**Kick-off: micro servo with horn and cable links**

Builders of small electric model aircraft need a micro servo that moves a rudder or elevator through two thin cables, one to each side of the surface. We will sell it ready to rig, with its control horn and adjustable cable ends. Plan for 100,000 a year. This is a cheap hobby product, so cost matters a great deal.

**Fit**
- It drops into a 22.5 by 9.5 mm opening in the aircraft's tray and is held by two 2 mm screws, 26 mm apart.
- There is 16 mm of depth below the tray's top face and 14 mm of height above it. The fuselage is 36 mm wide inside.
- The complete set, with lead and cable ends, weighs no more than 10 g.

**Work**
- At 5 V it holds 2.3 N in a cable steadily and pulls 6.9 N briefly, anywhere in its travel.
- Each cable moves at least 7 mm either way from neutral.
- Unloaded, the output turns 60 degrees within 0.15 s.
- Free play at the cable stays within 0.5 mm.
- Cables are up to 0.8 mm thick. Each can be adjusted by at least 1.5 mm and then locked.

**Electrical**
- The receiver gives 4.8 to 6 V, and a command pulse of 1 to 2 ms every 20 ms.
- It lies 120 mm from the servo and has three 0.64 mm square pins at 2.54 mm pitch, with supply in the middle.

**Conditions**
- Models are stored in damp sheds and flown in dry weather. Dust must stay out; the servo need not survive immersion.
- Pilots will jam the surface now and then. A short stall at 5 V must not break the drive.

Processes and suppliers are open.

**Design reasoning**

**From cable to torque**

The cable sets everything. It needs 7 mm of stroke each way and 6.9 N at its worst point. With the cable pin at radius r, the stroke is r sin θ, and the pull at a given torque is lowest at neutral, where the lever is longest. At 7.9 mm radius the horn would have to turn 62 degrees, and by then the link runs into the horn. At 13.1 mm, 6.9 N takes 0.090 N m. I choose 10.5 mm: 42 degrees gives the stroke, and 6.9 N × 10.5 mm = 0.072 N m. The steady 2.3 N takes 0.024 N m, a third of that.

The cable ends see more than 6.9 N. With parallel cables the fork can close to 33 degrees from the arm, where the lever is 10.5 × sin 33° = 5.7 mm, so a stall there pulls 0.072 / 0.0057 = 12.6 N. I size the links for that: the brass pins see about 23 MPa in bending and yield at about 100 even when soft, with plenty in hand for the higher pull of cables that toe out.

**A motor and a gear train in 9 mm**

The opening allows a case of 22 by 9 mm. With 1.05 mm walls, 6.9 mm is left inside, so an 8 mm round motor won't go in. A 6 mm round one will, but a can 8 mm across with flats at 6 mm has half as much again in cross-section. I take the flat-sided K10, 10 mm long, standing upright at one end: 18,000 rpm free and 0.6 mN m at stall on 5 V. The output stands at the other end, 12.1 mm away.

The train needs about 215 to 1. No wheel can be much over 6.9 mm across, so the drive has to cross two intermediate pins. Each mesh moves it to a neighbouring axis, which makes three meshes, or five if the train doubles back. Three would need 6 to 1 each. A 48-tooth wheel that fits has a module under 0.14, less than half of what I want at the output. So there are five: 9:26, 9:33, 8:26, 8:20 and 8:20, with module growing from 0.2 to 0.3. The third gear idles on the output axis, and the second and fourth share the inner pin.

Allowing 0.89 for each mesh with its bearings, 0.6 mN m × 215 × 0.89⁵ = 0.072 N m. Free speed is 18,000 / 215 = 84 rpm, or 60 degrees in 0.12 s.

The last wheel has a 3 mm pitch radius, so its teeth carry 0.072 / 0.003 = 24 N. By my estimate 2 mm of face would put 120 MPa in the output wheel's roots, and I set the face by 110 MPa, about the breaking stress of filled nylon when damp. That asks for 2 × 120 / 110 = 2.2 mm of face, which leaves about 109 MPa in the output wheel and 127 MPa in the roots of the fourth gear's pinion. The pinion is too much for glass-filled nylon, so the fourth gear is die-cast zinc. The output wheel is still drawn in glass-filled nylon, as is the third gear, whose pinion carries 11 N, with its root stress yet to be worked out. The first two gears are acetal and the motor pinion is nylon. Teeth have 25 degree flanks and full-round roots, since pinions of eight and nine teeth need thick roots.

**Holding four axes in plastic**

At module 0.2, a centre distance that is off by 0.1 mm breaks the teeth's continuous contact. One moulded middle case therefore carries all four axes, and one half of its mould forms all their seats, within 0.02 mm. The two ground steel pins press into its deck and slip into bosses in the roof. The largest wheels need more than the plain inside width, so the side walls are scalloped to about 0.87 mm beside them.

The output gear is wheel, end stop, journal and spline in one moulding. Its 3.95 mm journal runs in a 4 mm bore in the top cover's collar. Below, it sits on the potentiometer's 1.2 mm steel shaft, which runs in the deck, so tooth force stays out of the sensor's body. A flat keys the two, and two crush ribs take out its play. The sensor thus reads the output itself, not the motor. Its track covers 200 degrees, and the stops allow 180.

The case is three ABS mouldings with stepped seams against dust. Four 1 by 15 mm screws go up from below and thread 2.3 mm into the top cover. The lugs are part of that cover, so cable load goes straight into the tray.

**Cable ends that can be set**

Crimped loops would be cheapest but leave no adjustment. Instead each arm carries a nylon clevis on a brass pin, and a brass coupler screws into the clevis on an M2 thread. From its home position it backs out 2 mm, five turns, with 2.6 mm still in the barrel. A standard nut locks it. The eye is 1 mm. Turning the coupler also twists a cable that is already tied, so coarse setting belongs before tying.

The horn is moulded nylon on a 20-tooth, 3.9 mm spline. It has further holes of 1.3 mm at 7.9 and 13.1 mm, which must be opened to 1.6 mm before they take the clevis pin.

**Making it at 100,000 a year**

That volume pays for moulds for the case, plastic gears, grommet, horn and clevises, and a die for the zinc gear. Wheels are gated in shallow wells so that the gate stub touches nothing. Clevis pins are headed from wire, and couplers are turned from bar, then milled and drilled. Motor, potentiometer, ground pins, screws, nuts and plug are bought.

**Board and lead**

An 11.1 by 6.7 mm board lies beside the motor under the potentiometer, whose three pins solder straight into it. Its H-bridge is good for 1.8 A against 0.36 A at stall on 6 V. The wires are cut to 160 mm, and about 140 mm of that is outside. They leave through a silicone grommet that the middle case pinches into its notch. No wire crosses a moving joint.

**Order of assembly**

The potentiometer clips and glues in from below, then the motor with its pinion. Pins press in from above, followed by the second, first, third, fourth and output gears in grease, then the top cover. The board seats from below and is soldered while its joints are in the open. Bottom cover, screws, label and plug follow, then horn, clevises, pins and couplers. With label and horn off, the screws give access to board and gears for repair, but the glued motor is not meant to be replaced.

**Check against the brief**

- Opening and screws: met. The case is 22 by 9.1 mm with its label, for 22.5 by 9.5, and the holes are 2.2 mm at 26 mm. The grommet's soft sleeve has to be bent, and its flange, 0.7 mm out of the end, squeezed past the tray's edge.
- Depth and height: met, 13.8 of 16 mm below the tray's face and 12.6 of 14 mm above it, to the pin heads.
- Width: met, 32.4 of 36 mm across the horn.
- Mass: met by estimate, 8.6 of 10 g.
- Pull: 6.9 N at neutral and more elsewhere, with nothing in hand. It depends on grease with friction of 0.12 or less. If it falls short, the gear ratio must rise. To be tested, as is motor heating at the steady 2.3 N, since there is no brake.
- Stroke: met. With parallel cables the fork meets the horn at 57 degrees, which gives 8.8 mm against 7.
- Speed: 0.12 s from free speed, before friction. To be tested.
- Free play: I estimate 1.8 degrees with the nylon conditioned and 2.4 dry, or 0.33 to 0.44 mm at the pin. Taut cables take up the pin's 0.1 mm of play in the horn; slack ones would add it, and dry nylon would then miss the limit. Both cables must therefore be trimmed taut with their couplers, which leaves 0.44 mm. To be tested.
- Cable size, adjustment and lock: met, with a 1 mm eye for 0.8 mm and 2 mm of trim for 1.5.
- Plug: met, three sockets at 2.54 mm with supply in the middle. Supply: not shown; the board's parts must be checked for 6 V. Pulse: to be tested, as the controller's program is still to be written. Lead reach: met, about 140 mm for 120.
- Dust: stepped seams and grommet, to be tested. Beside the wheels the upper seam has no step and may need sealant. It is not waterproof.
- Damp storage: not shown. The journal's swelling must be worked out against its 0.05 mm of play, and rust tested.
- Stall at 5 V: to be tested. 6.9 N at neutral takes the same torque, and that is regular use. The output wheel's 109 MPa leaves only 1% in hand on an estimated stress and none for fatigue, so that gear needs a stronger material or a wider face, and the teeth must also be tested under repeated pulls of 6.9 N. In a stall at 6 V it rises by a fifth, to 131 MPa, which the changed gear must also bear. The zinc pinion's 127 MPa is over twice zinc's fatigue strength of about 50 MPa, so its life must be worked out.
- Cost: not costed, and to be priced before release.

Four weak spots stay open. There is no clutch or current limit, so a crash can strip teeth and a long stall at full drive can overheat the motor. The brief must say whether a crash may strip them; if not, a clutch is needed. Against the heat, the controller's program is to cut the drive to what 2.3 N needs when the output is stuck short of its command. How soon has to be tested. The controller's full travel is 60 degrees each way, so the cables must toe out by at least 3 degrees or the transmitter's throw be reduced. The inner pin's roof boss is short: 24 N acts 4.4 mm up a 6.1 mm span, which puts 17.3 N on 0.8 mm², about 22 MPa on ABS, still to be worked out for creep and repeated load. And the fits need precision moulds, which is hard on a cheap product.

**Open points**

- Controller's program, with its cut-back in a stall: still to be written and tested, and holds up release.
- Output gear: stronger material or wider face, still to be chosen and tested, and also holds up release.

design.py (build123d, millimetres) builds the pieces and their assembly, and ends with product, the parts list, where each made piece names the folder of its shop programs. Its other words: bodies: what moves as one, the first standing still; joins: how the copies of a body hold; joints: a tree, each at 0 in the pose drawn; after: joints that move first; holds_by: the pair that keeps a setting, or hand, or load; stops: copies that meet at the end of a range; couples: gears, screws, belts and cables; cables: drawn only; order: each copy with the way it comes from, and how far; show: about six seconds of the product at work; stands: false if it is held, hung or bolted down; mounted: what a wall, door or bench holds; comes_out: pulls right out; yearly: how many are made in a year; spec: the ratings, loads, sizes and flows of such a product; drives: what moves each axis; tools: tool points with their payload. Part 1 of 2:

FILE: design.py
"""Sub-micro position servo with a double-arm horn and two pull-pull links."""
import math

from build123d import *


LEAD_IN, FINE_LEAD_IN = 0.3, 0.1  # chamfers
SEAT_PLAY, STACK_PLAY, UNIT_PLAY = 0.05, 0.1, 0.03  # in locating seats, over what is shut in, and inside bought units

# ---- Case: its three pieces share one origin, the middle of the underside
CASE_LENGTH, CASE_WIDTH, CASE_HEIGHT, DRAFT = 22, 9, 18.8, 0.5
EDGE_R, FOOT_R, ROOF_ROLL = 0.9, 0.25, 3
LOW_SEAM, HIGH_SEAM = 6.5, 13.8
LUG_SPAN, LUG_WIDTH, LUG_THICK, LUG_R, LUG_EDGE_R = 30, 6.4, 1.2, 1.8, 0.15
LUG_PITCH, LUG_HOLE = 26, 2.2  # for two 2 mm mounting screws
COLLAR_D, COLLAR_HEIGHT, COLLAR_DRAFT, COLLAR_EDGE_R = 8.2, 1.2, 12, 0.25
FIELD_X, FIELD_LENGTH, FIELD_WIDTH, FIELD_DEPTH = 6.5, 3.6, 3, 0.15  # the sunk field in the roof
LABEL_LENGTH, LABEL_HEIGHT, LABEL_THICK, LABEL_R, LABEL_Z = 15.4, 10.2, 0.1, 0.6, 5.8
WALL, FLOOR, INSIDE_R = 1.05, 0.95, 0.25
DECK_UNDER, MOTOR_TOP = 10.55, 11  # the deck steps up over the motor
RIM, LIP_DEPTH, LIP_LEAD = 0.4, 0.5, 0.15  # stepped seams
RIB_WIDTH, RIB_DEPTH = 0.9, 0.85  # ribs on the side walls
DECK_TOP, CEILING = DECK_UNDER + WALL, CASE_HEIGHT - WALL

# ---- Case screws
SCREW_X, SCREW_Y = 9.6, 3.1
SCREW_D, SCREW_PITCH, SCREW_LENGTH, SCREW_THREAD, SCREW_HEAD_D, SCREW_HEAD_H = 1, 0.25, 15, 4, 1.6, 0.5
SCREW_CLEAR, SCREW_PILOT, SCREW_SINK_D, SCREW_SEAT, POST_R, TIP_ROOM = 1.15, 0.8, 1.8, 0.6, 1.5, 0.6
SCREW_BOSS_TOP = SCREW_SEAT + FLOOR
SCREW_PLACES = [(sx * SCREW_X, sy * SCREW_Y) for sx in (-1, 1) for sy in (-1, 1)]

# ---- Axes: the output, two gear pins and the motor lie on the case's centre line
OUTPUT_X = -6.3
INNER_PIN_X = OUTPUT_X + 4.35
OUTER_PIN_X = INNER_PIN_X + 4.25
MOTOR_X = OUTER_PIN_X + 3.5
PIN_EDGE, PIN_GRIP, SOCKET_PLAY = 0.05, 0.01, 0.01  # ground shafts, pressed into the deck and slipped into the roof; the core pins of these seats are lapped to size
INNER_PIN_D, INNER_PIN_LENGTH, INNER_PIN_FOOT = 1, 8.2, 10.2
OUTER_PIN_D, OUTER_PIN_LENGTH = 0.8, 7  # it stands on the motor's face
DECK_BOSS_D, DECK_BOSS_FLOOR, ROOF_BOSS_D, OUTER_BOSS_H = 2.2, 0.6, 2.9, 1.25
BORE_PLAY = 0.02  # precision moulded: bores +0.02/0, and axes within 0.02, since one mould half forms all their seats

# ---- Gear train, 215 to 1, from the motor on
# Module, teeth of pinion and wheel, their shifts, the tooth thickness in modules that the wheel gives to the pinion, and the backlash in mm
MESHES = [(0.2, 9, 26, 0.25, -0.25, 0.05, 0.04),
          (0.2, 9, 33, 0.5, -0.25, 0.25, 0.03),
          (0.25, 8, 26, 0.55, -0.12, 0.25, 0.03),
          (0.3, 8, 20, 0.5, 0.04, 0.25, 0.02),
          (0.3, 8, 20, 0.2, 0.34, 0, 0.03)]
PRESSURE_ANGLE = 25  # for thick roots on few teeth
ADDENDUM, DEDENDUM = 0.95, 1.15  # in modules
GEAR_GAP, END_FLOAT = 0.25, 0.1  # between wheels, and over each stack
ROOM_R, OUTPUT_ROOM_R, FOURTH_ROOM_R, SCALLOP = 3.58, 3.52, 3.42, 2.6  # room round the wheels below and above the seam, and the length of side wall that it takes
FACE_1, FACE_2, FACE_3, FACE_4 = 0.55, 0.75, 1.05, 2.2  # widths in mesh on the four levels above the deck
LEVEL_0 = DECK_TOP + GEAR_GAP  # the second wheel reaches down past its mesh
LEVEL_1 = MOTOR_TOP + WALL
LEVEL_2 = LEVEL_1 + FACE_1 + GEAR_GAP
LEVEL_3 = LEVEL_2 + FACE_2 + GEAR_GAP
LEVEL_4 = LEVEL_3 + FACE_3 + GEAR_GAP
THRUST_D, KEEPER_R, KEEPER_ANGLE = 1.6, 1.9, 120
PINION_Z, PINION_LENGTH, PINION_GRIP = 12.4, 1.5, 0.03
# Each wheel is gated in a well in its back, so that the stub meets nothing: the gate's distance from the axis, and its diameter
GATES = [(1.7, 0.5), (2.1, 0.5), (2.2, 0.5), (1.7, 0.9), (2, 0.7)]
GATE_WELL_DEPTH, GATE_WELL_MARGIN = 0.15, 0.15

# ---- Output shaft
TRAVEL = 90  # each way
BEARING_D, JOURNAL_PLAY = 4, 0.05  # the nylon journal swells with damp, and the horn screw spreads it
PEDESTAL_R, PEDESTAL_FLAT, SOCKET_ROUND = 1.7, 0.4, 0.7  # the lower bearing on the deck, and the round start of the output gear's socket
CRUSH_RIB_R, CRUSH_RIB_PITCH, CRUSH = 0.15, 0.6, 0.05  # two ribs take the play out of the potentiometer's flat
STOP_R, STOP_ANGLE, STOP_HEIGHT, STOP_PLAY = 3, 54, 1.15, 0.2  # the stop bridges three tooth gaps that never mesh
SPLINE_TEETH, SPLINE_D, SPLINE_ROOT_D = 20, 3.9, 3.5  # 3.9 mm 20-tooth servo spline
SPLINE_FOOT, SPLINE_TOP = 20.1, 22.5

# ---- Motor, K10 size
MOTOR_D, MOTOR_FLATS, MOTOR_LENGTH = 8, 6, 10
MOTOR_BUSH_D, MOTOR_BUSH_H, MOTOR_TAIL_D, MOTOR_TAIL_H = 3, 0.8, 2.4, 0.4
MOTOR_SHAFT_D, MOTOR_SHAFT_OUT = 0.8, 2.9
ARMATURE_D, ARMATURE_LENGTH, ARMATURE_SLOT, COMMUTATOR_D, AIR_GAP, CAN_END = 4.8, 5, 0.7, 1.6, 0.2, 0.8
MOTOR_TAG_REACH, MOTOR_TAG_Y, MOTOR_TAG_Z = 4.1, 2, 0.7  # two solder tags stand out of the brush cap's side
TAG_WIDTH, TAG_THICK = 0.8, 0.2
MOTOR_RIB_PITCH, MOTOR_SEAT_PLAY = 3.4, 0.02
MOTOR_FOOT = MOTOR_TOP - MOTOR_LENGTH

# ---- Potentiometer
POT_D, POT_HEIGHT, POT_FLOOR, WIPER_D, WIPER_THICK = 6.2, 2.3, 0.5, 3.6, 1
POT_SHAFT_D, POT_FLAT, POT_SHAFT_TOP = 1.2, 0.3, 17.3
POT_EAR_Y, POT_EAR_WIDTH, POT_EAR_THICK, POT_BARB, POT_RAMP = 2.95, 1.4, 0.35, 0.3, 0.6
POT_PIN_D, POT_PIN_LENGTH, POT_PIN_SET = 0.35, 4, 1  # three pins, set in the body, go straight through the board
POT_PIN_TOP = DECK_UNDER - POT_HEIGHT + POT_PIN_SET

# ---- Control board
BOARD_THICK, BOARD_WIDTH, BOARD_TAB_WIDTH = 0.8, 6.7, 4.6
BOARD_TAB_END, BOARD_START, BOARD_END, BOARD_R = -9.6, -8.2, 1.5, 0.5
BOARD_STOP, BOARD_PLAY = 0.7, 0.1
BOARD_Z = LOW_SEAM - LIP_DEPTH
BOARD_RIBS = (BOARD_START + RIB_WIDTH / 2, BOARD_END - RIB_WIDTH / 2)
PAD_PITCH, LEAD_PAD_X, POT_PAD_X, WIRE_HOLE = 1.18, 0.5, -8.55, 0.55
LEAD_PADS = [(LEAD_PAD_X, k * PAD_PITCH) for k in (-2, -1, 2)]  # signal, supply, ground
MOTOR_PADS = [(LEAD_PAD_X, k * PAD_PITCH) for k in (0, 1)]
POT_PADS = [(POT_PAD_X, k * PAD_PITCH) for k in (-1, 0, 1)]

# ---- Lead, grommet and plug
LEAD_Z, WIRE_D = 1.9, 0.9
GROMMET_D, GROMMET_BORE, GROMMET_OUT, BEAD_D, BEAD_LENGTH, BEAD_R = 3, 1.9, 6, 3.4, 1.8, 0.5
FLANGE_WIDTH, FLANGE_THICK, FLANGE_DROP, GROMMET_SQUEEZE, TONGUE_END, NOTCH_DRAFT = 4.2, 0.7, 0.3, 0.2, 2.9, 4
HOOKUP_D, LEAD_BEND = 0.45, 2.8
PLUG_LENGTH, PLUG_WIDTH, PLUG_THICK, PLUG_PITCH, PLUG_KEY = 14, 7.9, 2.6, 2.54, 0.6  # JR-type servo plug
CONTACT_SIZE, CONTACT_LENGTH, CONTACT_BORE, PLUG_NOSE = 1.55, 11, 1, 1
LATCH_AT, LATCH_LENGTH, LATCH_WIDTH = 7.5, 3, 1.2
PLUG_AT = (-14, -37, PLUG_THICK / 2)
# The flat ribbon, cut 160 long: x, y, z and heading of its middle core
RIBBON = [(-31, -1.5, 1.1, 185), (-43, -2.4, 0.5, 186)]
RIBBON += [(-54, -14.5, 0.5, 270), (-42, -27, 0.5, 0), (1, -27, 0.5, 0), (6, -32, 0.5, 270), (1, PLUG_AT[1], 0.5, 180)]

# ---- Horn
HORN_TOP, HORN_THICK, HORN_EDGE_R = 24, 1.3, 0.3
HORN_REACH, HORN_HUB_R, HORN_TIP_R, HUB_D = 16.2, 3.2, 2.4, 6.3
LINK_RADIUS, HORN_HOLE_PITCH, HORN_HOLE = 10.5, 2.6, 1.3
HORN_SINK_D, HORN_SINK, HORN_SCREW_HEAD_D, HORN_SCREW_HEAD_H, HORN_SCREW_TURN = 3.6, 0.7, 3.1, 0.8, 10
HORN_PIN_HOLE, HUB_FOOT = 1.6, 20.3
HORN_SCREW_D, HORN_SCREW_PITCH, HORN_SCREW_LENGTH, HORN_SCREW_CLEAR, HORN_SCREW_PILOT = 1.7, 0.35, 4.5, 1.9, 1.35

# ---- Links: name, side, heading, and the roll of coupler and nut; their lengths run from the clevis pin
LINKS = {1: ("near", -1, -5.5, 10, 48), 2: ("far", 1, 10.5, -20, 8)}
LINK_Z = HORN_TOP - HORN_THICK / 2
SWING_STOP = 33  # from the arm's centre line, where the fork meets the horn
FORK_NOSE, FORK_SHOULDER, FORK_END, FORK_WIDTH, FORK_HEIGHT, FORK_R = 2.6, 9.6, 11.1, 3.6, 4.7, 1.4
SLOT_WIDTH, SLOT_END, BARREL_D, BARREL_END = 1.5, 8.4, 3.6, 12.4
THREAD_D, THREAD_PITCH, TAP_DRILL, THREAD_START = 2, 0.4, 1.6, 6.8  # M2
LINK_PIN_HEAD_D, LINK_PIN_HEAD_H, LINK_PIN_HEAD_R = 2.7, 0.7, 0.2
LINK_PIN_D, LINK_PIN_LENGTH, LINK_PIN_GRIP = 1.5, 4.8, 0.06
NUT_FLATS, NUT_THICK, NUT_CHAMFER = 4, 1.6, 0.25  # ISO 4032 M2
COUPLER_START, COUPLER_TRIM = 7.8, 2  # two diameters of thread in the barrel, six threads when trimmed right out

# ---- Coupler: lengths run from the tip of its thread
COUPLER_LENGTH, SHANK_LENGTH, NECK_D, NECK_END, BODY_START, BODY_D = 15.5, 6.3, 1.7, 7.5, 8.9, 3
BLADE_START, BLADE_THICK, EYE_AT, EYE_D, EYE_SINK_D = 12.3, 1.3, 14, 1, 1.3

BELOW = (Align.CENTER, Align.CENTER, Align.MAX)
ABOVE = (Align.CENTER, Align.CENTER, Align.MIN)
BEHIND = (Align.MAX, Align.CENTER, Align.CENTER)
SLOPE = math.tan(math.radians(DRAFT))


def level(z):
    return Plane.XY.offset(z)


def polar(radius, degrees):
    return radius * math.cos(math.radians(degrees)), radius * math.sin(math.radians(degrees))


def sector(radius, angle):
    """A slice of a disc, centred on -X."""
    with BuildSketch() as slice_:
        with BuildLine():
            rim = CenterArc((0, 0), radius, 180 - angle / 2, angle)
            Polyline(rim @ 1, (0, 0), rim @ 0)
        make_face()
    return slice_.sketch


def mouth(d, lead=LEAD_IN, way=-1):
    """The lead-in of a hole that starts at the origin and runs along Z, down or up."""
    return Solid.make_cone(d / 2 + lead, d / 2, lead, Plane(origin=(0, 0, 0), z_dir=(0, 0, way)))


# ---- Case


def case_section(z, inset):
    """The case's outline at height z, drawn in by inset."""
    inset += abs(z - LOW_SEAM) * SLOPE
    with BuildSketch(level(z)) as section:
        RectangleRounded(CASE_LENGTH - 2 * inset, CASE_WIDTH - 2 * inset, max(EDGE_R - inset, 1.4 * INSIDE_R))
    return section.sketch


def upper_skin():
    """The outside of the case above the lower seam."""
    with BuildPart() as skin:
        with BuildSketch(level(LOW_SEAM)):
            Rectangle(CASE_LENGTH, CASE_WIDTH)
        extrude(amount=CASE_HEIGHT - LOW_SEAM, taper=DRAFT)
        fillet(skin.edges().group_by(Axis.Z)[-1].sort_by(Axis.X)[-1], ROOF_ROLL)
        across_roll = [e for e in skin.edges().filter_by(Axis.Y) if e.center().X > 0]
        fillet([e for e in skin.edges() if e.center().Z > LOW_SEAM + 1 and e not in across_roll], EDGE_R)
    return skin.part


def tub(start, inset, end, radius):
    """A drafted body from the case's outline at height start to a rounded floor or ceiling at height end."""
    with BuildPart() as body:
        extrude(case_section(start, inset), amount=end - start, taper=DRAFT)
        fillet(body.edges().group_by(Axis.Z)[-1 if end > start else 0], radius)
    return body.part


def lip(seam):
    """The spigot that hangs below a seam and pilots one case piece in the next."""
    with BuildPart() as spigot:
        extrude(case_section(seam, RIM + SEAT_PLAY), amount=-LIP_DEPTH)
        chamfer(spigot.edges().group_by(Axis.Z)[0], LIP_LEAD)
    return spigot.part


def notch_flanks(foot, play):
    """The flared part of the lead's cutout, from the height foot to the seam."""
    flare = math.tan(math.radians(NOTCH_DRAFT))
    low, high = (GROMMET_D / 2 - play + (z - LEAD_Z) * flare for z in (foot, LOW_SEAM))
    with BuildSketch() as flanks:
        Polygon((-low, foot), (low, foot), (high, LOW_SEAM), (-high, LOW_SEAM), align=None)
    return flanks.sketch


def lead_notch(length):
    """The round-bottomed cutout in the end wall, whose flare leads the grommet in."""
    with BuildPart() as notch:
        with BuildSketch(Plane.YZ.offset(-CASE_LENGTH / 2 - WALL)):
            add(notch_flanks(LEAD_Z, 0))
            with Locations((0, LEAD_Z)):
                Circle(GROMMET_D / 2)
        extrude(amount=WALL + length)
    return notch.part


def wall_ribs(places, width, root, tip):
    """Drafted ribs on both side walls, from the height root to the height tip."""
    with BuildPart() as ribs:
        with BuildSketch(level(root)):
            with Locations(*[(x, side * ((MOTOR_FLATS + RIB_DEPTH) / 2 + SEAT_PLAY)) for x in places for side in (-1, 1)]):
                Rectangle(width, RIB_DEPTH)
        extrude(amount=tip - root, taper=DRAFT)
    return ribs.part


def gear_room(end_r, scallop_r):
    """The room between deck and roof, with a round end and scallops for the wheels, and a well in the deck for the second gear."""
    foot = HIGH_SEAM - LIP_DEPTH
    inset, height = WALL + (foot - LOW_SEAM) * SLOPE, CEILING - foot
    with BuildPart() as round_end:
        Cone(end_r, end_r - height * SLOPE, height, align=ABOVE)
        fillet(round_end.edges().group_by(Axis.Z)[-1], INSIDE_R)
    with BuildPart() as room:
        with BuildSketch(level(foot)):
            with Locations((OUTPUT_X, 0)):
                Rectangle(CASE_LENGTH / 2 - inset - OUTPUT_X, CASE_WIDTH - 2 * inset, align=(Align.MIN, Align.CENTER))
        extrude(amount=height, taper=DRAFT)
        fillet(room.edges().group_by(Axis.Z)[-1].sort_by(Axis.X)[-1], ROOF_ROLL - WALL)
        fillet(room.edges().group_by(Axis.Z)[-1].filter_by(Axis.X), INSIDE_R)
        with Locations((OUTPUT_X, 0, foot)):
            add(round_end.part)
        with Locations((INNER_PIN_X, 0, foot)):
            Cylinder(scallop_r, LEVEL_4 - foot, align=ABOVE)
        with Locations(*[(x, y, foot) for x, y in SCREW_PLACES if x > 0]):
            Cone(POST_R, POST_R + height * SLOPE, height, align=ABOVE, mode=Mode.SUBTRACT)
        extrude(room.faces().sort_by(Axis.Z)[0], amount=foot - LEVEL_1)
        with BuildSketch(level(LEVEL_1)):
            with Locations((INNER_PIN_X, 0)):
                Circle(scallop_r)
            with Locations((OUTPUT_X, 0)):
                Circle(end_r)
                Rectangle(INNER_PIN_X - OUTPUT_X, CASE_WIDTH - 2 * inset, align=(Align.MIN, Align.CENTER))
        extrude(amount=DECK_TOP - LEVEL_1)
    return room.part


def board_seat():
    """The room that the board takes in the middle case, with its lead-in."""
    length, width = BOARD_END - BOARD_START + 2 * BOARD_PLAY, CASE_WIDTH - 2 * WALL + SEAT_PLAY
    with BuildPart() as seat:
        with BuildSketch(level(BOARD_Z)):
            with Locations(((BOARD_START + BOARD_END) / 2, 0)):
                Rectangle(length + 2 * LIP_LEAD, width + 2 * LIP_LEAD)
        extrude(amount=LIP_LEAD, taper=45)
        with Locations(((BOARD_START + BOARD_END) / 2, 0, BOARD_Z)):
            Box(length, width, BOARD_THICK, align=ABOVE)
    return seat.part


def make_bottom_cover():
    with BuildPart() as cover:
        add(tub(LOW_SEAM, 0, 0, FOOT_R))
        add(tub(LOW_SEAM, WALL, FLOOR, INSIDE_R), mode=Mode.SUBTRACT)
        extrude(case_section(LOW_SEAM, RIM), amount=-LIP_DEPTH, mode=Mode.SUBTRACT)
        # Screw bosses
        with BuildSketch(level(FLOOR / 2)):
            with Locations(*SCREW_PLACES):
                Circle(POST_R)
            RectangleRounded(CASE_LENGTH - WALL, CASE_WIDTH - WALL, EDGE_R / 2, mode=Mode.INTERSECT)
        extrude(amount=SCREW_BOSS_TOP - FLOOR / 2)
        with Locations(*SCREW_PLACES):
            Cone(SCREW_CLEAR / 2, SCREW_CLEAR / 2 + LOW_SEAM * SLOPE, LOW_SEAM, align=ABOVE, mode=Mode.SUBTRACT)
            Cylinder(SCREW_SINK_D / 2, SCREW_SEAT, align=ABOVE, mode=Mode.SUBTRACT)
        # The floor shuts the motor in: room for its brush cap between the bosses, and a well for its rear bush
        with BuildSketch(level(FLOOR)):
            with Locations((MOTOR_X, 0)):
                Circle(MOTOR_D / 2 + STACK_PLAY)
                Rectangle(2 * MOTOR_D, MOTOR_FLATS + 2 * SEAT_PLAY, mode=Mode.INTERSECT)
        extrude(amount=SCREW_BOSS_TOP - FLOOR, mode=Mode.SUBTRACT)
        with Locations((MOTOR_X, 0, FLOOR)):
            Cylinder(MOTOR_TAIL_D / 2 + LIP_LEAD, MOTOR_TAIL_H, align=BELOW, mode=Mode.SUBTRACT)
        # Four ribs that end under the board's corners, and the cutout for the grommet
        add(wall_ribs(BOARD_RIBS, RIB_WIDTH, FLOOR / 2, BOARD_Z - STACK_PLAY))
        add(lead_notch(WALL + LEAD_IN + SEAT_PLAY), mode=Mode.SUBTRACT)
    return cover.part


def make_middle_case():
    foot, in_deck = LOW_SEAM - LIP_DEPTH, DECK_UNDER + WALL / 2
    with BuildPart() as motor_room:
        add(tub(foot, WALL, MOTOR_TOP, INSIDE_R))
        split(bisect_by=Plane.YZ.offset(MOTOR_X - MOTOR_D / 2 - STACK_PLAY), keep=Keep.TOP)
    with BuildPart() as tongue:  # closes the bottom cover's cutout and pinches the grommet on the lead
        with BuildSketch(Plane.YZ.offset(-CASE_LENGTH / 2)):
            add(notch_flanks(TONGUE_END, SEAT_PLAY))
        extrude(amount=WALL + LIP_DEPTH * SLOPE)
        chamfer(tongue.edges().group_by(Axis.Z)[0].filter_by(Axis.Y), LIP_LEAD)
        with Locations((-CASE_LENGTH / 2, 0, LEAD_Z - GROMMET_SQUEEZE)):
            Cylinder(GROMMET_D / 2, 4 * WALL, rotation=(0, 90, 0), mode=Mode.SUBTRACT)
    with BuildPart() as case:
        add(upper_skin())
        split(bisect_by=level(HIGH_SEAM), keep=Keep.BOTTOM)
        add(lip(LOW_SEAM))
        add(tongue.part)
        # Rooms below and above the deck, and the ways of the screws
        add(tub(foot, WALL, DECK_UNDER, INSIDE_R), mode=Mode.SUBTRACT)
        add(motor_room.part, mode=Mode.SUBTRACT)
        extrude(case_section(HIGH_SEAM, RIM), amount=-LIP_DEPTH, mode=Mode.SUBTRACT)
        add(gear_room(ROOM_R, ROOM_R), mode=Mode.SUBTRACT)
        with Locations(*[(x, y, foot) for x, y in SCREW_PLACES]):
            Cone(SCREW_CLEAR / 2 + (HIGH_SEAM - foot) * SLOPE, SCREW_CLEAR / 2, HIGH_SEAM - foot, align=ABOVE, mode=Mode.SUBTRACT)
        # Ribs that hold the motor's flats, and four stepped seats that locate the board by its corners
        add(wall_ribs((MOTOR_X - MOTOR_RIB_PITCH / 2, MOTOR_X + MOTOR_RIB_PITCH / 2), RIB_WIDTH, in_deck, LOW_SEAM))
        add(wall_ribs((BOARD_RIBS[0] - BOARD_STOP / 2, BOARD_RIBS[1] + BOARD_STOP / 2), RIB_WIDTH + BOARD_STOP, in_deck, foot))
        add(board_seat(), mode=Mode.SUBTRACT)
        # Press seats for the gear pins, the inner one in a thrust ring and a cross rib
        with Locations((INNER_PIN_X, 0, DECK_TOP)):
            Cylinder(THRUST_D / 2, GEAR_GAP, align=ABOVE)
        with BuildSketch(level(DECK_UNDER)):
            with Locations((INNER_PIN_X, 0)):
                Circle(DECK_BOSS_D / 2)
                Rectangle(WALL, CASE_WIDTH - WALL)
        extrude(amount=INNER_PIN_FOOT - DECK_BOSS_FLOOR - DECK_UNDER)
        for x, d, pin_foot, entry in ((INNER_PIN_X, INNER_PIN_D, INNER_PIN_FOOT, LEVEL_0), (OUTER_PIN_X, OUTER_PIN_D, MOTOR_TOP, LEVEL_1)):
            with Locations((x, 0, entry)):
                Cylinder((d - PIN_GRIP) / 2, entry - pin_foot, align=BELOW, mode=Mode.SUBTRACT)
                add(mouth(d - PIN_GRIP, FINE_LEAD_IN), mode=Mode.SUBTRACT)
        # The output's lower bearing rises as a pedestal that carries the third gear; its flat clears the second
        with BuildSketch(level(DECK_TOP)):
            with Locations((OUTPUT_X, 0)):
                Circle(PEDESTAL_R)
            with Locations((OUTPUT_X + PEDESTAL_FLAT, 0)):
                Rectangle(PEDESTAL_R, 2 * PEDESTAL_R, align=(Align.MIN, Align.CENTER), mode=Mode.SUBTRACT)
        extrude(amount=LEVEL_2 - DECK_TOP)
        # Its bore, the seat for the motor's bush, and windows for the potentiometer's clips
        for x, d, entry in ((OUTPUT_X, POT_SHAFT_D + BORE_PLAY, DECK_UNDER), (MOTOR_X, MOTOR_BUSH_D + MOTOR_SEAT_PLAY, MOTOR_TOP)):
            with Locations((x, 0, entry)):
                Cylinder(d / 2, LEVEL_2 - entry, align=ABOVE, mode=Mode.SUBTRACT)
                add(mouth(d, way=1), mode=Mode.SUBTRACT)
        window = POT_EAR_THICK + POT_BARB + STACK_PLAY
        with Locations(*[(OUTPUT_X, side * (POT_EAR_Y - window / 2), DECK_UNDER) for side in (-1, 1)]):
            Box(POT_EAR_WIDTH + SEAT_PLAY, window, WALL, align=ABOVE, mode=Mode.SUBTRACT)
    return case.part


def make_top_cover():
    foot, keeper_foot = HIGH_SEAM - LIP_DEPTH, LEVEL_2 + FACE_2 + END_FLOAT
    inner_entry, outer_entry = LEVEL_4 + FACE_4 + END_FLOAT, CEILING - OUTER_BOSS_H
    with BuildPart() as lugs:
        with BuildSketch(level(HIGH_SEAM)):
            RectangleRounded(LUG_SPAN, LUG_WIDTH, LUG_R)
            with GridLocations(LUG_PITCH, 0, 2, 1):
                Circle(LUG_HOLE / 2, mode=Mode.SUBTRACT)
        extrude(amount=LUG_THICK)
        fillet(lugs.edges().group_by(Axis.Z)[-1], LUG_EDGE_R)
    with BuildPart() as collar:
        with BuildSketch(level(CASE_HEIGHT - WALL / 2)):
            with Locations((OUTPUT_X, 0)):
                Circle(COLLAR_D / 2)
        extrude(amount=COLLAR_HEIGHT + WALL / 2, taper=COLLAR_DRAFT)
        fillet(collar.edges().group_by(Axis.Z)[-1], COLLAR_EDGE_R)
    with BuildPart() as cover:
        add(upper_skin())
        split(bisect_by=level(HIGH_SEAM), keep=Keep.TOP)
        add(lugs.part)
        add(collar.part)
        add(lip(HIGH_SEAM))
        add(gear_room(OUTPUT_ROOM_R, FOURTH_ROOM_R), mode=Mode.SUBTRACT)
        with Locations((OUTPUT_X, 0, foot), (INNER_PIN_X, 0, foot)):  # the lip keeps clear of the wheels, and leaves off at the scallops
            Cylinder(ROOM_R, LIP_DEPTH, align=ABOVE, mode=Mode.SUBTRACT)
            Box(SCALLOP, CASE_WIDTH, LIP_DEPTH, align=ABOVE, mode=Mode.SUBTRACT)
        with Locations((FIELD_X, 0, CASE_HEIGHT)):
            Box(FIELD_LENGTH, FIELD_WIDTH, FIELD_DEPTH, align=BELOW, mode=Mode.SUBTRACT)
        # Plain bearing of the output, and the track whose ends stop it
        with Locations((OUTPUT_X, 0, CEILING)):
            Cylinder(BEARING_D / 2, WALL + COLLAR_HEIGHT, align=ABOVE, mode=Mode.SUBTRACT)
            add(mouth(BEARING_D, way=1), mode=Mode.SUBTRACT)
        with BuildSketch(level(CEILING)):
            with Locations((OUTPUT_X, 0)):
                add(sector(STOP_R + STOP_PLAY, 2 * TRAVEL + STOP_ANGLE))
        extrude(amount=STOP_HEIGHT + STACK_PLAY, mode=Mode.SUBTRACT)
        # Boss for the inner pin, cut back round the output wheel
        with BuildSketch(level(inner_entry)):
            with Locations((INNER_PIN_X, 0)):
                Circle(ROOF_BOSS_D / 2)
            with Locations((OUTPUT_X, 0)):
                Circle(OUTPUT_ROOM_R, mode=Mode.SUBTRACT)
        extrude(amount=CEILING - inner_entry)
        # Boss for the outer pin, and a keeper that holds the first gear down
        with Locations((OUTER_PIN_X, 0, CEILING)):
            Cylinder(ROOF_BOSS_D / 2, OUTER_BOSS_H, align=BELOW)
        with BuildSketch(level(keeper_foot)):
            with Locations((OUTER_PIN_X, 0)):
                add(sector(KEEPER_R, KEEPER_ANGLE), rotation=180)
        extrude(amount=CEILING - keeper_foot)
        with Locations((OUTER_PIN_X, 0, outer_entry)):
            Cylinder((OUTER_PIN_D + SOCKET_PLAY) / 2 + LEAD_IN, outer_entry - keeper_foot, align=BELOW, mode=Mode.SUBTRACT)
        # Sockets: the outer pin finds its wide lead-in first, and with the journal lines the cover up for the inner pin
        for x, d, entry, pin_top, lead in ((INNER_PIN_X, INNER_PIN_D, inner_entry, INNER_PIN_FOOT + INNER_PIN_LENGTH, FINE_LEAD_IN),
                                           (OUTER_PIN_X, OUTER_PIN_D, outer_entry, MOTOR_TOP + OUTER_PIN_LENGTH, LEAD_IN)):
            with Locations((x, 0, entry)):
                Cylinder((d + SOCKET_PLAY) / 2, pin_top + SEAT_PLAY - entry, align=ABOVE, mode=Mode.SUBTRACT)
                add(mouth(d + SOCKET_PLAY, lead, way=1), mode=Mode.SUBTRACT)
        # Pilots for the case screws, which core the solid corners at the lead end
        for x, y in SCREW_PLACES:
            with Locations((x, y, foot)):
                Cylinder(SCREW_PILOT / 2, (SCREW_SEAT + SCREW_LENGTH + TIP_ROOM if x > 0 else CEILING) - foot, align=ABOVE, mode=Mode.SUBTRACT)
                add(mouth(SCREW_PILOT, FINE_LEAD_IN, way=1), mode=Mode.SUBTRACT)
    return cover.part


def make_label():
    with BuildPart() as label:
        with BuildSketch():
            RectangleRounded(LABEL_LENGTH, LABEL_HEIGHT, LABEL_R)
        extrude(amount=LABEL_THICK)
    return label.part


# ---- Gears


def gear_outline(module, teeth, shift, gain, backlash, first_tooth):
    """Involute teeth with full-round roots that run tangent into both flanks; one tooth points along the angle first_tooth."""
    pressure = math.radians(PRESSURE_ANGLE)
    pitch_r = module * teeth / 2
    base_r, tip_r, root_r = pitch_r * math.cos(pressure), pitch_r + module * (ADDENDUM + shift), pitch_r - module * (DEDENDUM - shift)
    thickness = module * (math.pi / 2 + 2 * shift * math.tan(pressure) + gain) - backlash / 2

    def half_angle(r):
        roll = math.acos(min(base_r / r, 1))
        return math.degrees(thickness / (2 * pitch_r) + math.tan(pressure) - pressure - math.tan(roll) + roll)

    def half_gap(r):
        return math.pi / teeth - math.radians(half_angle(r))

    # The root's round meets the flank where this is radial, under the base circle, or else on the involute
    centre_r = root_r / (1 - math.sin(half_gap(base_r)))
    round_r = centre_r * math.cos(half_gap(base_r))
    if round_r > base_r:
        for _ in range(20):
            centre_r = root_r + base_r * half_gap(centre_r)
        round_r = math.hypot(base_r, math.sqrt(centre_r ** 2 - base_r ** 2) - (centre_r - root_r))
    foot_r, step = max(base_r, round_r), 360 / teeth
    radii, foot_angle = [foot_r, (foot_r + tip_r) / 2, tip_r], half_angle(foot_r)
    with BuildSketch() as outline:
        with BuildLine():
            for middle in (first_tooth + k * step for k in range(teeth)):
                for side in (-1, 1):
                    ThreePointArc(*[polar(r, middle + side * half_angle(r)) for r in radii])
                    if round_r < foot_r:
                        Line(*[polar(r, middle + side * foot_angle) for r in (round_r, foot_r)])
                ThreePointArc(*[polar(tip_r, middle + side * half_angle(tip_r)) for side in (-1, 0, 1)])
                ThreePointArc(polar(round_r, middle + foot_angle), polar(root_r, middle + step / 2), polar(round_r, middle + step - foot_angle))
        make_face()
    return outline.sketch


def pinion_outline(mesh, toward):
    module, teeth, _, shift, _, gain, backlash = MESHES[mesh]
    return gear_outline(module, teeth, shift, gain, backlash, toward)


def wheel_outline(mesh, toward):
    module, _, teeth, _, shift, gain, backlash = MESHES[mesh]
    return gear_outline(module, teeth, shift, -gain, backlash, toward + 180 / teeth)


def gate_well(mesh):
    """The recess round the gate in the back of a wheel."""
    radius, d = GATES[mesh]
    return Solid.make_cylinder(d / 2 + GATE_WELL_MARGIN, GATE_WELL_DEPTH, Plane(origin=(radius, 0, 0)))


def compound_gear(number, face, height, axle_d, wheel_toward=0, pinion_toward=180, collar=0, pinion_first=False):
    """A wheel standing on z = 0 with the next stage's pinion on top; the lead-in is at the end that meets the axle first."""
    with BuildPart() as gear:
        extrude(wheel_outline(number - 1, wheel_toward), amount=face, dir=(0, 0, 1))
        extrude(pinion_outline(number, pinion_toward), amount=height - collar, dir=(0, 0, 1))
        if collar:
            Cylinder(THRUST_D / 2, height, align=ABOVE)
        Cylinder((axle_d + BORE_PLAY) / 2, height, align=ABOVE, mode=Mode.SUBTRACT)
        with Locations((0, 0, height if pinion_first else 0)):
            add(mouth(axle_d + BORE_PLAY, FINE_LEAD_IN, way=-1 if pinion_first else 1), mode=Mode.SUBTRACT)
        add(gate_well(number - 1), mode=Mode.SUBTRACT)
    return gear.part


def make_first_gear():
    return compound_gear(1, FACE_2, LEVEL_2 + FACE_2 - LEVEL_1, OUTER_PIN_D, pinion_first=True)


def make_second_gear():
    """Acetal, since its pinion carries 4 N at stall; the fourth gear stands on its collar."""
    return compound_gear(2, LEVEL_1 + FACE_1 - LEVEL_0, LEVEL_3 - LEVEL_0, INNER_PIN_D, collar=GEAR_GAP)


def make_third_gear():
    """Glass-filled nylon, since its pinion carries 11 N at stall."""
    return compound_gear(3, FACE_2, LEVEL_4 - END_FLOAT - LEVEL_2, POT_SHAFT_D, pinion_toward=0)


def make_fourth_gear():
    """Die-cast zinc, since its pinion carries 24 N at stall."""
    return compound_gear(4, FACE_3, LEVEL_4 + FACE_4 - LEVEL_3, INNER_PIN_D, wheel_toward=180)


def make_motor_pinion():
    """Nylon, pressed on the motor's shaft; the shaft's knurl is drawn plain."""
    with BuildPart() as pinion:
        extrude(pinion_outline(0, 0), amount=PINION_LENGTH, dir=(0, 0, 1))
        Cylinder((MOTOR_SHAFT_D - PINION_GRIP) / 2, PINION_LENGTH, align=ABOVE, mode=Mode.SUBTRACT)
        with Locations((0, 0, PINION_LENGTH)):
            add(mouth(MOTOR_SHAFT_D - PINION_GRIP, FINE_LEAD_IN), mode=Mode.SUBTRACT)
    return pinion.part


def spline_outline():
    step = 360 / SPLINE_TEETH
    corners = [(SPLINE_ROOT_D, -0.38), (SPLINE_D, -0.12), (SPLINE_D, 0.12), (SPLINE_ROOT_D, 0.38)]
    with BuildSketch() as outline:
        Polygon(*[polar(d / 2, (k + share) * step) for k in range(SPLINE_TEETH) for d, share in corners], align=None)
    return outline.sketch


def flatted_shaft():
    with BuildSketch() as outline:
        Circle(POT_SHAFT_D / 2)
        with Locations((POT_SHAFT_D / 2 - POT_FLAT, 0)):
            Rectangle(POT_SHAFT_D, POT_SHAFT_D, align=(Align.MIN, Align.CENTER), mode=Mode.SUBTRACT)
    return outline.sketch


def make_output_gear():
    """Wheel, stop, journal and spline in one; pushed onto the potentiometer's flat down to the floor of its socket."""
    face, shoulder, top = CEILING - END_FLOAT - LEVEL_4, SPLINE_FOOT - LEVEL_4, SPLINE_TOP - LEVEL_4
    with BuildPart() as spline:
        extrude(spline_outline(), amount=top, dir=(0, 0, 1))
        Cone(SPLINE_D / 2 - LEAD_IN + top, SPLINE_D / 2 - LEAD_IN, top, align=ABOVE, mode=Mode.INTERSECT)
    with BuildPart() as gear:
        extrude(wheel_outline(4, 0), amount=face, dir=(0, 0, 1))
        Cone(OUTPUT_ROOM_R - LEAD_IN + face, OUTPUT_ROOM_R - LEAD_IN, face, align=ABOVE, mode=Mode.INTERSECT)  # the tooth ends clear the ceiling's fillet
        Cylinder((BEARING_D - JOURNAL_PLAY) / 2, shoulder, align=ABOVE)
        extrude(sector(STOP_R, STOP_ANGLE), amount=face + STOP_HEIGHT, dir=(0, 0, 1))
        add(spline.part)
        with BuildSketch():
            add(flatted_shaft())
            with Locations((POT_SHAFT_D / 2 - POT_FLAT - CRUSH + CRUSH_RIB_R, 0)), GridLocations(0, CRUSH_RIB_PITCH, 1, 2):
                Circle(CRUSH_RIB_R, mode=Mode.SUBTRACT)
        extrude(amount=POT_SHAFT_TOP - LEVEL_4, mode=Mode.SUBTRACT)
        Cylinder(POT_SHAFT_D / 2, SOCKET_ROUND, align=ABOVE, mode=Mode.SUBTRACT)
        add(mouth(POT_SHAFT_D, FINE_LEAD_IN, way=1), mode=Mode.SUBTRACT)
        with Locations((0, 0, SOCKET_ROUND)):
            add(mouth(POT_SHAFT_D - 2 * (POT_FLAT + CRUSH), POT_FLAT, way=1), mode=Mode.SUBTRACT)
        add(gate_well(4), mode=Mode.SUBTRACT)
        with Locations((0, 0, top)):
            Cylinder(HORN_SCREW_PILOT / 2, SPLINE_TOP - (HORN_TOP - HORN_SINK - HORN_SCREW_LENGTH) + TIP_ROOM, align=BELOW, mode=Mode.SUBTRACT)
            add(mouth(HORN_SCREW_PILOT), mode=Mode.SUBTRACT)
    return gear.part


# ---- Horn and links


def make_horn():
    """The top face is z = 0; the arms run along Y."""
    tip = HORN_REACH - HORN_TIP_R
    lean = math.degrees(math.asin((HORN_HUB_R - HORN_TIP_R) / tip))
    (hub_x, hub_y), (tip_x, tip_y) = polar(HORN_HUB_R, lean), polar(HORN_TIP_R, lean)
    hub_foot = HUB_FOOT - HORN_TOP
    with BuildPart() as horn:
        with BuildSketch():
            with BuildLine():
                for s in (-1, 1):
                    ThreePointArc((s * hub_x, -hub_y), (s * HORN_HUB_R, 0), (s * hub_x, hub_y))
                    ThreePointArc((-tip_x, s * (tip + tip_y)), (0, s * HORN_REACH), (tip_x, s * (tip + tip_y)))
                    for t in (-1, 1):
                        Line((s * hub_x, t * hub_y), (s * tip_x, t * (tip + tip_y)))
            make_face()
        extrude(amount=HORN_THICK, dir=(0, 0, -1))
        fillet(horn.edges().group_by(Axis.Z)[-1], HORN_EDGE_R)
        with Locations((0, 0, -HORN_THICK)):
            Cylinder(HUB_D / 2, -HORN_THICK - hub_foot, align=BELOW)
        for side in (-1, 1):
            with Locations((0, side * LINK_RADIUS)):
                Hole(HORN_PIN_HOLE / 2)
                add(mouth(HORN_PIN_HOLE, FINE_LEAD_IN), mode=Mode.SUBTRACT)
                with GridLocations(0, 2 * HORN_HOLE_PITCH, 1, 2):
                    Hole(HORN_HOLE / 2)
        CounterBoreHole(HORN_SCREW_CLEAR / 2, HORN_SINK_D / 2, HORN_SINK)
        # Splined socket: a push fit without play, in which the horn screw spreads the shaft tight
        with BuildSketch(level(hub_foot)):
            add(spline_outline())
        extrude(amount=SPLINE_TOP - HORN_TOP - hub_foot, mode=Mode.SUBTRACT)
        with Locations((0, 0, hub_foot)):
            add(mouth(SPLINE_ROOT_D, LEAD_IN, way=1), mode=Mode.SUBTRACT)
    return horn.part


def make_clevis(bore=THREAD_D):
    """The pin's axis is Z; the barrel runs along +X."""
    shoulder_r = math.hypot(FORK_WIDTH / 2 - FORK_R, FORK_HEIGHT / 2 - FORK_R) + FORK_R + FINE_LEAD_IN
    with BuildPart() as clevis:
        with BuildSketch():
            with Locations((BARREL_END / 2, 0)):
                SlotOverall(BARREL_END + 2 * FORK_NOSE, FORK_WIDTH)
        extrude(amount=FORK_HEIGHT / 2, both=True)
        fillet(clevis.edges().group_by(Axis.Z)[0] + clevis.edges().group_by(Axis.Z)[-1], FORK_R)
        # The prongs' backs roll down into the barrel
        with BuildSketch():
            with BuildLine():
                roll = TangentArc((FORK_SHOULDER, shoulder_r), (FORK_END, BARREL_D / 2 - SEAT_PLAY), tangent=(1, -0.1))
                Polyline(roll @ 1, (FORK_END, 0), (2 * BARREL_END, 0), (2 * BARREL_END, FORK_HEIGHT), (FORK_SHOULDER, FORK_HEIGHT), roll @ 0)
            make_face()
        revolve(axis=Axis.X, mode=Mode.SUBTRACT)
        with BuildSketch(Plane.XZ):
            Rectangle(2 * BARREL_END, SLOT_WIDTH)
            with Locations((-FORK_NOSE, 0)):  # lead-in of the slot
                Trapezoid(SLOT_WIDTH + 2 * LEAD_IN, 2 * LEAD_IN, 60, rotation=-90)
        extrude(amount=FORK_WIDTH, both=True, mode=Mode.SUBTRACT)
        with BuildSketch(Plane.YZ.offset(SLOT_END)):
            Circle(BARREL_D / 2)
        extrude(amount=BARREL_END - SLOT_END)
        Cylinder((LINK_PIN_D - LINK_PIN_GRIP) / 2, FORK_HEIGHT, mode=Mode.SUBTRACT)
        with Locations((0, 0, FORK_HEIGHT / 2)):
            add(mouth(LINK_PIN_D - LINK_PIN_GRIP, FINE_LEAD_IN), mode=Mode.SUBTRACT)
        with BuildSketch(Plane.YZ.offset(THREAD_START)):
            Circle(bore / 2)
        extrude(amount=BARREL_END - THREAD_START, mode=Mode.SUBTRACT)
    return clevis.part


def make_clevis_pin():
    """The knurl that holds it in the upper prong is drawn plain."""
    with BuildPart() as pin:
        Cylinder(LINK_PIN_HEAD_D / 2, LINK_PIN_HEAD_H, align=ABOVE)
        fillet(pin.edges().group_by(Axis.Z)[-1], LINK_PIN_HEAD_R)
        Cylinder(LINK_PIN_D / 2, LINK_PIN_LENGTH, align=BELOW)
        chamfer(pin.edges().group_by(Axis.Z)[0], LEAD_IN)
    return pin.part


def make_coupler():
    """The thread's tip is the origin and the axis is Z; the eye runs along X."""
    thread_r, neck_r, body_r, dome = THREAD_D / 2, NECK_D / 2, BODY_D / 2, COUPLER_LENGTH - BODY_D / 2
    with BuildPart() as coupler:
        with BuildSketch(Plane.XZ):
            with BuildLine():
                Polyline((0, COUPLER_LENGTH), (0, 0), (thread_r - LEAD_IN, 0), (thread_r, LEAD_IN), (thread_r, SHANK_LENGTH), (neck_r, SHANK_LENGTH + THREAD_PITCH), (neck_r, NECK_END))
                TangentArc((neck_r, NECK_END), (body_r, BODY_START), tangent=(0, 1))
                Line((body_r, BODY_START), (body_r, dome))
                TangentArc((body_r, dome), (0, COUPLER_LENGTH), tangent=(0, 1))
            make_face()
        revolve(axis=Axis.Z)
        with Locations(*[(side * (BLADE_THICK + BODY_D) / 2, 0, BLADE_START) for side in (-1, 1)]):
            Box(BODY_D, 2 * BODY_D, COUPLER_LENGTH, align=ABOVE, mode=Mode.SUBTRACT)
        with Locations(*[Plane((side * BLADE_THICK / 2, 0, EYE_AT), z_dir=(side, 0, 0)) for side in (-1, 1)]):
            CounterSinkHole(EYE_D / 2, EYE_SINK_D / 2, BLADE_THICK, 90)
    return coupler.part


# ---- Grommet and board


def make_grommet():
    """The origin lies in the case's end wall; the sleeve runs along -X."""
    with BuildPart() as grommet:
        with BuildSketch(Plane.YZ.offset(-GROMMET_OUT)):
            Circle(BEAD_D / 2)
        extrude(amount=BEAD_LENGTH)
        fillet(grommet.edges().filter_by(GeomType.CIRCLE), BEAD_R)
        with BuildSketch(Plane.YZ.offset(-GROMMET_OUT + BEAD_LENGTH / 2)):
            Circle(GROMMET_D / 2)
        extrude(amount=GROMMET_OUT - BEAD_LENGTH / 2 + WALL + 2 * SEAT_PLAY)
        # A flange on each side of the wall; the inner one ends above the floor and the screw bosses
        with BuildSketch(Plane.YZ.offset(-FLANGE_THICK)):
            SlotOverall(FLANGE_WIDTH, GROMMET_D + SEAT_PLAY)
        extrude(amount=FLANGE_THICK)
        with BuildSketch(Plane.YZ.offset(WALL + 2 * SEAT_PLAY)):
            with Locations((0, -FLANGE_DROP)):
                RectangleRounded(FLANGE_WIDTH, FLANGE_DROP + GROMMET_D / 2 + STACK_PLAY, BEAD_R / 2, align=(Align.CENTER, Align.MIN))
        extrude(amount=FLANGE_THICK)
        Cylinder(GROMMET_BORE / 2, 3 * GROMMET_OUT, rotation=(0, 90, 0), mode=Mode.SUBTRACT)
    return grommet.part


def make_control_board():
    """The tab passes between two case screws."""
    with BuildPart() as board:
        with BuildSketch() as outline:
            with Locations((BOARD_END, 0)):
                Rectangle(BOARD_END - BOARD_START, BOARD_WIDTH, align=(Align.MAX, Align.CENTER))
                Rectangle(BOARD_END - BOARD_TAB_END, BOARD_TAB_WIDTH, align=(Align.MAX, Align.CENTER))
            fillet([v for v in outline.vertices() if abs(v.Y) < BOARD_WIDTH / 2 - BOARD_R and v.X < 0], BOARD_R)
            with Locations(*LEAD_PADS, *MOTOR_PADS, *POT_PADS):
                Circle(WIRE_HOLE / 2, mode=Mode.SUBTRACT)
        extrude(amount=BOARD_THICK)
    return board.part


# ---- Bought parts


def make_motor():
    """Can, magnets and brush cap; the front face is z = 0."""
    with BuildPart() as motor:
        Cylinder(MOTOR_D / 2, MOTOR_LENGTH, align=BELOW)
        chamfer(motor.edges().filter_by(GeomType.CIRCLE), LIP_LEAD)
        Box(2 * MOTOR_D, MOTOR_FLATS, MOTOR_LENGTH, align=BELOW, mode=Mode.INTERSECT)
        Cylinder(MOTOR_BUSH_D / 2, MOTOR_BUSH_H, align=ABOVE)
        with Locations((0, 0, -MOTOR_LENGTH)):
            Cylinder(MOTOR_TAIL_D / 2, MOTOR_TAIL_H, align=BELOW)
            with Locations((0, -MOTOR_TAG_Y, MOTOR_TAG_Z), (0, MOTOR_TAG_Y, MOTOR_TAG_Z)):
                Box(MOTOR_TAG_REACH, TAG_THICK, TAG_WIDTH, align=BEHIND)
        with Locations((0, 0, -CAN_END)):
            Cylinder(ARMATURE_D / 2 + AIR_GAP, MOTOR_LENGTH - 2 * CAN_END, align=BELOW, mode=Mode.SUBTRACT)
        with Locations((0, 0, MOTOR_BUSH_H)):
            Cylinder((MOTOR_SHAFT_D + UNIT_PLAY) / 2, MOTOR_BUSH_H + MOTOR_LENGTH, align=BELOW, mode=Mode.SUBTRACT)
    return motor.part


def make_motor_rotor():
    """Shaft, three-pole armature and commutator."""
    with BuildPart() as rotor:
        with Locations((0, 0, MOTOR_SHAFT_OUT)):
            Cylinder(MOTOR_SHAFT_D / 2, MOTOR_SHAFT_OUT + MOTOR_LENGTH - UNIT_PLAY, align=BELOW)
        chamfer(rotor.edges().group_by(Axis.Z)[-1], FINE_LEAD_IN)
        with BuildSketch(level(-2 * CAN_END)):
            Circle(ARMATURE_D / 2)
            with PolarLocations(ARMATURE_D / 2, 3):
                Rectangle(ARMATURE_D / 2, ARMATURE_SLOT, mode=Mode.SUBTRACT)
        extrude(amount=-ARMATURE_LENGTH)
        with Locations((0, 0, -CAN_END - UNIT_PLAY)):
            Cylinder(COMMUTATOR_D / 2, MOTOR_LENGTH - 2 * (CAN_END + UNIT_PLAY), align=BELOW)
    return rotor.part


def make_potentiometer():
    """Body with two clips; the face that is glued to the deck is z = 0."""
    inner, root, catch = POT_EAR_Y - POT_EAR_THICK, POT_FLOOR - POT_HEIGHT, WALL + UNIT_PLAY
    with BuildPart() as pot:
        Cylinder(POT_D / 2, POT_HEIGHT, align=BELOW)
        with Locations(*[(0, side * (inner - POT_BARB - UNIT_PLAY + POT_D / 2), 0) for side in (-1, 1)]):
            Box(POT_D, POT_D, -root, align=BELOW, mode=Mode.SUBTRACT)
        with BuildSketch(Plane.YZ):
            Polygon((inner, root), (POT_EAR_Y, root), (POT_EAR_Y, catch), (POT_EAR_Y + POT_BARB, catch), (POT_EAR_Y - FINE_LEAD_IN, catch + POT_RAMP), (inner, catch + POT_RAMP), align=None)
            mirror(about=Plane.YZ)
        extrude(amount=POT_EAR_WIDTH / 2, both=True)
        with Locations(*[(x - OUTPUT_X, y, -POT_HEIGHT) for x, y in POT_PADS]):
            Cylinder(POT_PIN_D / 2, POT_PIN_SET, align=ABOVE, mode=Mode.SUBTRACT)
        with Locations((0, 0, -POT_HEIGHT / 2)):
            Cylinder(WIPER_D / 2 + STACK_PLAY, WIPER_THICK + 2 * UNIT_PLAY, mode=Mode.SUBTRACT)
        with Locations((0, 0, root)):
            Cylinder((POT_SHAFT_D + UNIT_PLAY) / 2, -root, align=ABOVE, mode=Mode.SUBTRACT)
    return pot.part


def make_potentiometer_pin():
    """Tinned and pointed, to find its hole in the board."""
    with BuildPart() as pin:
        Cylinder(POT_PIN_D / 2, POT_PIN_LENGTH, align=BELOW)
        chamfer(pin.edges().group_by(Axis.Z)[0], FINE_LEAD_IN)
    return pin.part


def make_potentiometer_shaft():
    """Wiper disc, and the shaft whose flat keys it to the output gear."""
    foot = POT_FLOOR - POT_HEIGHT + UNIT_PLAY
    with BuildPart() as shaft:
        with Locations((0, 0, foot)):
            Cylinder(POT_SHAFT_D / 2, LEVEL_4 + SOCKET_ROUND - STACK_PLAY - DECK_UNDER - foot, align=ABOVE)
        extrude(flatted_shaft(), amount=POT_SHAFT_TOP - DECK_UNDER, dir=(0, 0, 1))
        chamfer(shaft.edges().group_by(Axis.Z)[-1], FINE_LEAD_IN)
        with Locations((0, 0, -POT_HEIGHT / 2)):
            Cylinder(WIPER_D / 2, WIPER_THICK)
    return shaft.part


def gear_pin(d, length):
    with BuildPart() as pin:
        Cylinder(d / 2, length, align=ABOVE)
        chamfer(pin.edges().filter_by(GeomType.CIRCLE), PIN_EDGE)
    return pin.part


def make_inner_gear_pin():
    return gear_pin(INNER_PIN_D, INNER_PIN_LENGTH)


def make_outer_gear_pin():
    return gear_pin(OUTER_PIN_D, OUTER_PIN_LENGTH)

def cross_head_screw(d, length, head_d, head_h):
    with BuildPart() as screw:
        Cylinder(head_d / 2, head_h, align=ABOVE)
        fillet(screw.edges().group_by(Axis.Z)[-1], head_h * 0.4)
        Cylinder(d / 2, length, align=BELOW)
        chamfer(screw.edges().group_by(Axis.Z)[0], d * 0.2)
        with BuildSketch(Plane.XZ, Plane.YZ):
            Polygon((-0.3 * head_d, head_h), (-0.2 * d, 0.1 * head_h), (0.2 * d, 0.1 * head_h), (0.3 * head_d, head_h), align=None)
        extrude(amount=0.05 * head_d, both=True, mode=Mode.SUBTRACT)
    return screw.part


def make_case_screw():
    return cross_head_screw(SCREW_D, SCREW_LENGTH, SCREW_HEAD_D, SCREW_HEAD_H)


def make_horn_screw():
    return cross_head_screw(HORN_SCREW_D, HORN_SCREW_LENGTH, HORN_SCREW_HEAD_D, HORN_SCREW_HEAD_H)


def make_lock_nut():
    with BuildPart() as blank:
        Cylinder(NUT_FLATS / math.sqrt(3) + UNIT_PLAY, NUT_THICK, align=ABOVE)
        chamfer(blank.edges().filter_by(GeomType.CIRCLE), NUT_CHAMFER)
    with BuildPart() as nut:
        with BuildSketch():
            RegularPolygon(NUT_FLATS / 2, 6, major_radius=False)
            Circle(THREAD_D / 2, mode=Mode.SUBTRACT)
        extrude(amount=NUT_THICK)
        add(blank.part, mode=Mode.INTERSECT)
    return nut.part


def make_plug():
    """Keyed housing for three 0.64 mm square pins; the wires enter at the origin."""
    with BuildPart() as plug:
        Box(PLUG_LENGTH, PLUG_WIDTH, PLUG_THICK, align=BEHIND)
        chamfer(plug.edges().filter_by(Axis.X).group_by(Axis.Z)[-1], PLUG_KEY)
        with GridLocations(0, PLUG_PITCH, 1, 3):
            Box(PLUG_LENGTH - PLUG_NOSE, CONTACT_SIZE + UNIT_PLAY, CONTACT_SIZE + UNIT_PLAY, align=BEHIND, mode=Mode.SUBTRACT)
            Box(PLUG_LENGTH, CONTACT_BORE, CONTACT_BORE, align=BEHIND, mode=Mode.SUBTRACT)
            with Locations((-LATCH_AT, 0, 0)):
                Box(LATCH_LENGTH, LATCH_WIDTH, PLUG_THICK, align=ABOVE, mode=Mode.SUBTRACT)
    return plug.part


def make_plug_contact():
    """Crimp socket."""
    with BuildPart() as contact:
        Box(CONTACT_LENGTH, CONTACT_SIZE, CONTACT_SIZE, align=BEHIND)
        Box(CONTACT_LENGTH, CONTACT_BORE, CONTACT_BORE, align=BEHIND, mode=Mode.SUBTRACT)
    return contact.part


# ---- Places of the two links, and the ways of the wires

UP, DOWN, LEFT = [0, 0, 1], [0, 0, -1], [-1, 0, 0]
CONTACT_X = PLUG_AT[0] - PLUG_LENGTH + PLUG_NOSE + CONTACT_LENGTH


def link_place(n):
    _, side, heading, _, _ = LINKS[n]
    return Location((OUTPUT_X, side * LINK_RADIUS, LINK_Z), (0, 0, heading))


def along_link(n, distance, roll=0):
    return link_place(n) * Location((distance, 0, 0), (0, 90, 0)) * Rot(0, 0, 90 + roll)


def link_point(n, distance):
    return list(along_link(n, distance).position)


def link_way(n, sense=1):
    return [*polar(sense, LINKS[n][2]), 0]


def swing_range(n):
    """From one edge of the horn's arm, round its tip, to the other edge."""
    _, side, heading, _, _ = LINKS[n]
    return sorted(round(side * angle - heading, 1) for angle in (SWING_STOP - 90, 270 - SWING_STOP))


def on_case(way):
    return [["case", at, heading] for at, heading in way]


def lead_wire(k):
    """One core from its pad, through the grommet in a bundle of three, to the plug: k is -1 for signal, 0 for supply, 1 for ground."""
    pad_x, pad_y = LEAD_PADS[k + 1]
    bundle_y, bundle_z = polar(WIRE_D / math.sqrt(3), 90 - 120 * k)
    z = LEAD_Z + bundle_z
    way = [([pad_x, pad_y, BOARD_Z], DOWN), ([pad_x - max(BOARD_Z - z, LEAD_BEND), pad_y, min(z, BOARD_Z - LEAD_BEND)], LEFT),
           ([-CASE_LENGTH / 2 + WALL + FLANGE_THICK, bundle_y, z], LEFT), ([-CASE_LENGTH / 2 - GROMMET_OUT, bundle_y, z], LEFT)]
    for x, y, z, heading in RIBBON:
        dx, dy = polar(k * WIRE_D, heading - 90)
        way.append(([x + dx, y + dy, z], [*polar(1, heading), 0]))
    return on_case(way + [([x, PLUG_AT[1] + k * PLUG_PITCH, PLUG_AT[2]], LEFT) for x in (PLUG_AT[0], CONTACT_X - 1)])


def motor_wire(side):
    """Down from its pad, and round in a quarter circle to the motor's tag."""
    x, y = MOTOR_PADS[side > 0]
    tag = Vector(MOTOR_X - MOTOR_TAG_REACH + HOOKUP_D / 2, side * MOTOR_TAG_Y, MOTOR_FOOT + MOTOR_TAG_Z)
    reach = tag - Vector(x, y, tag.Z)
    return on_case([([x, y, BOARD_Z], DOWN), ([x, y, tag.Z + reach.length], DOWN), (list(tag), list(reach.normalized()))])
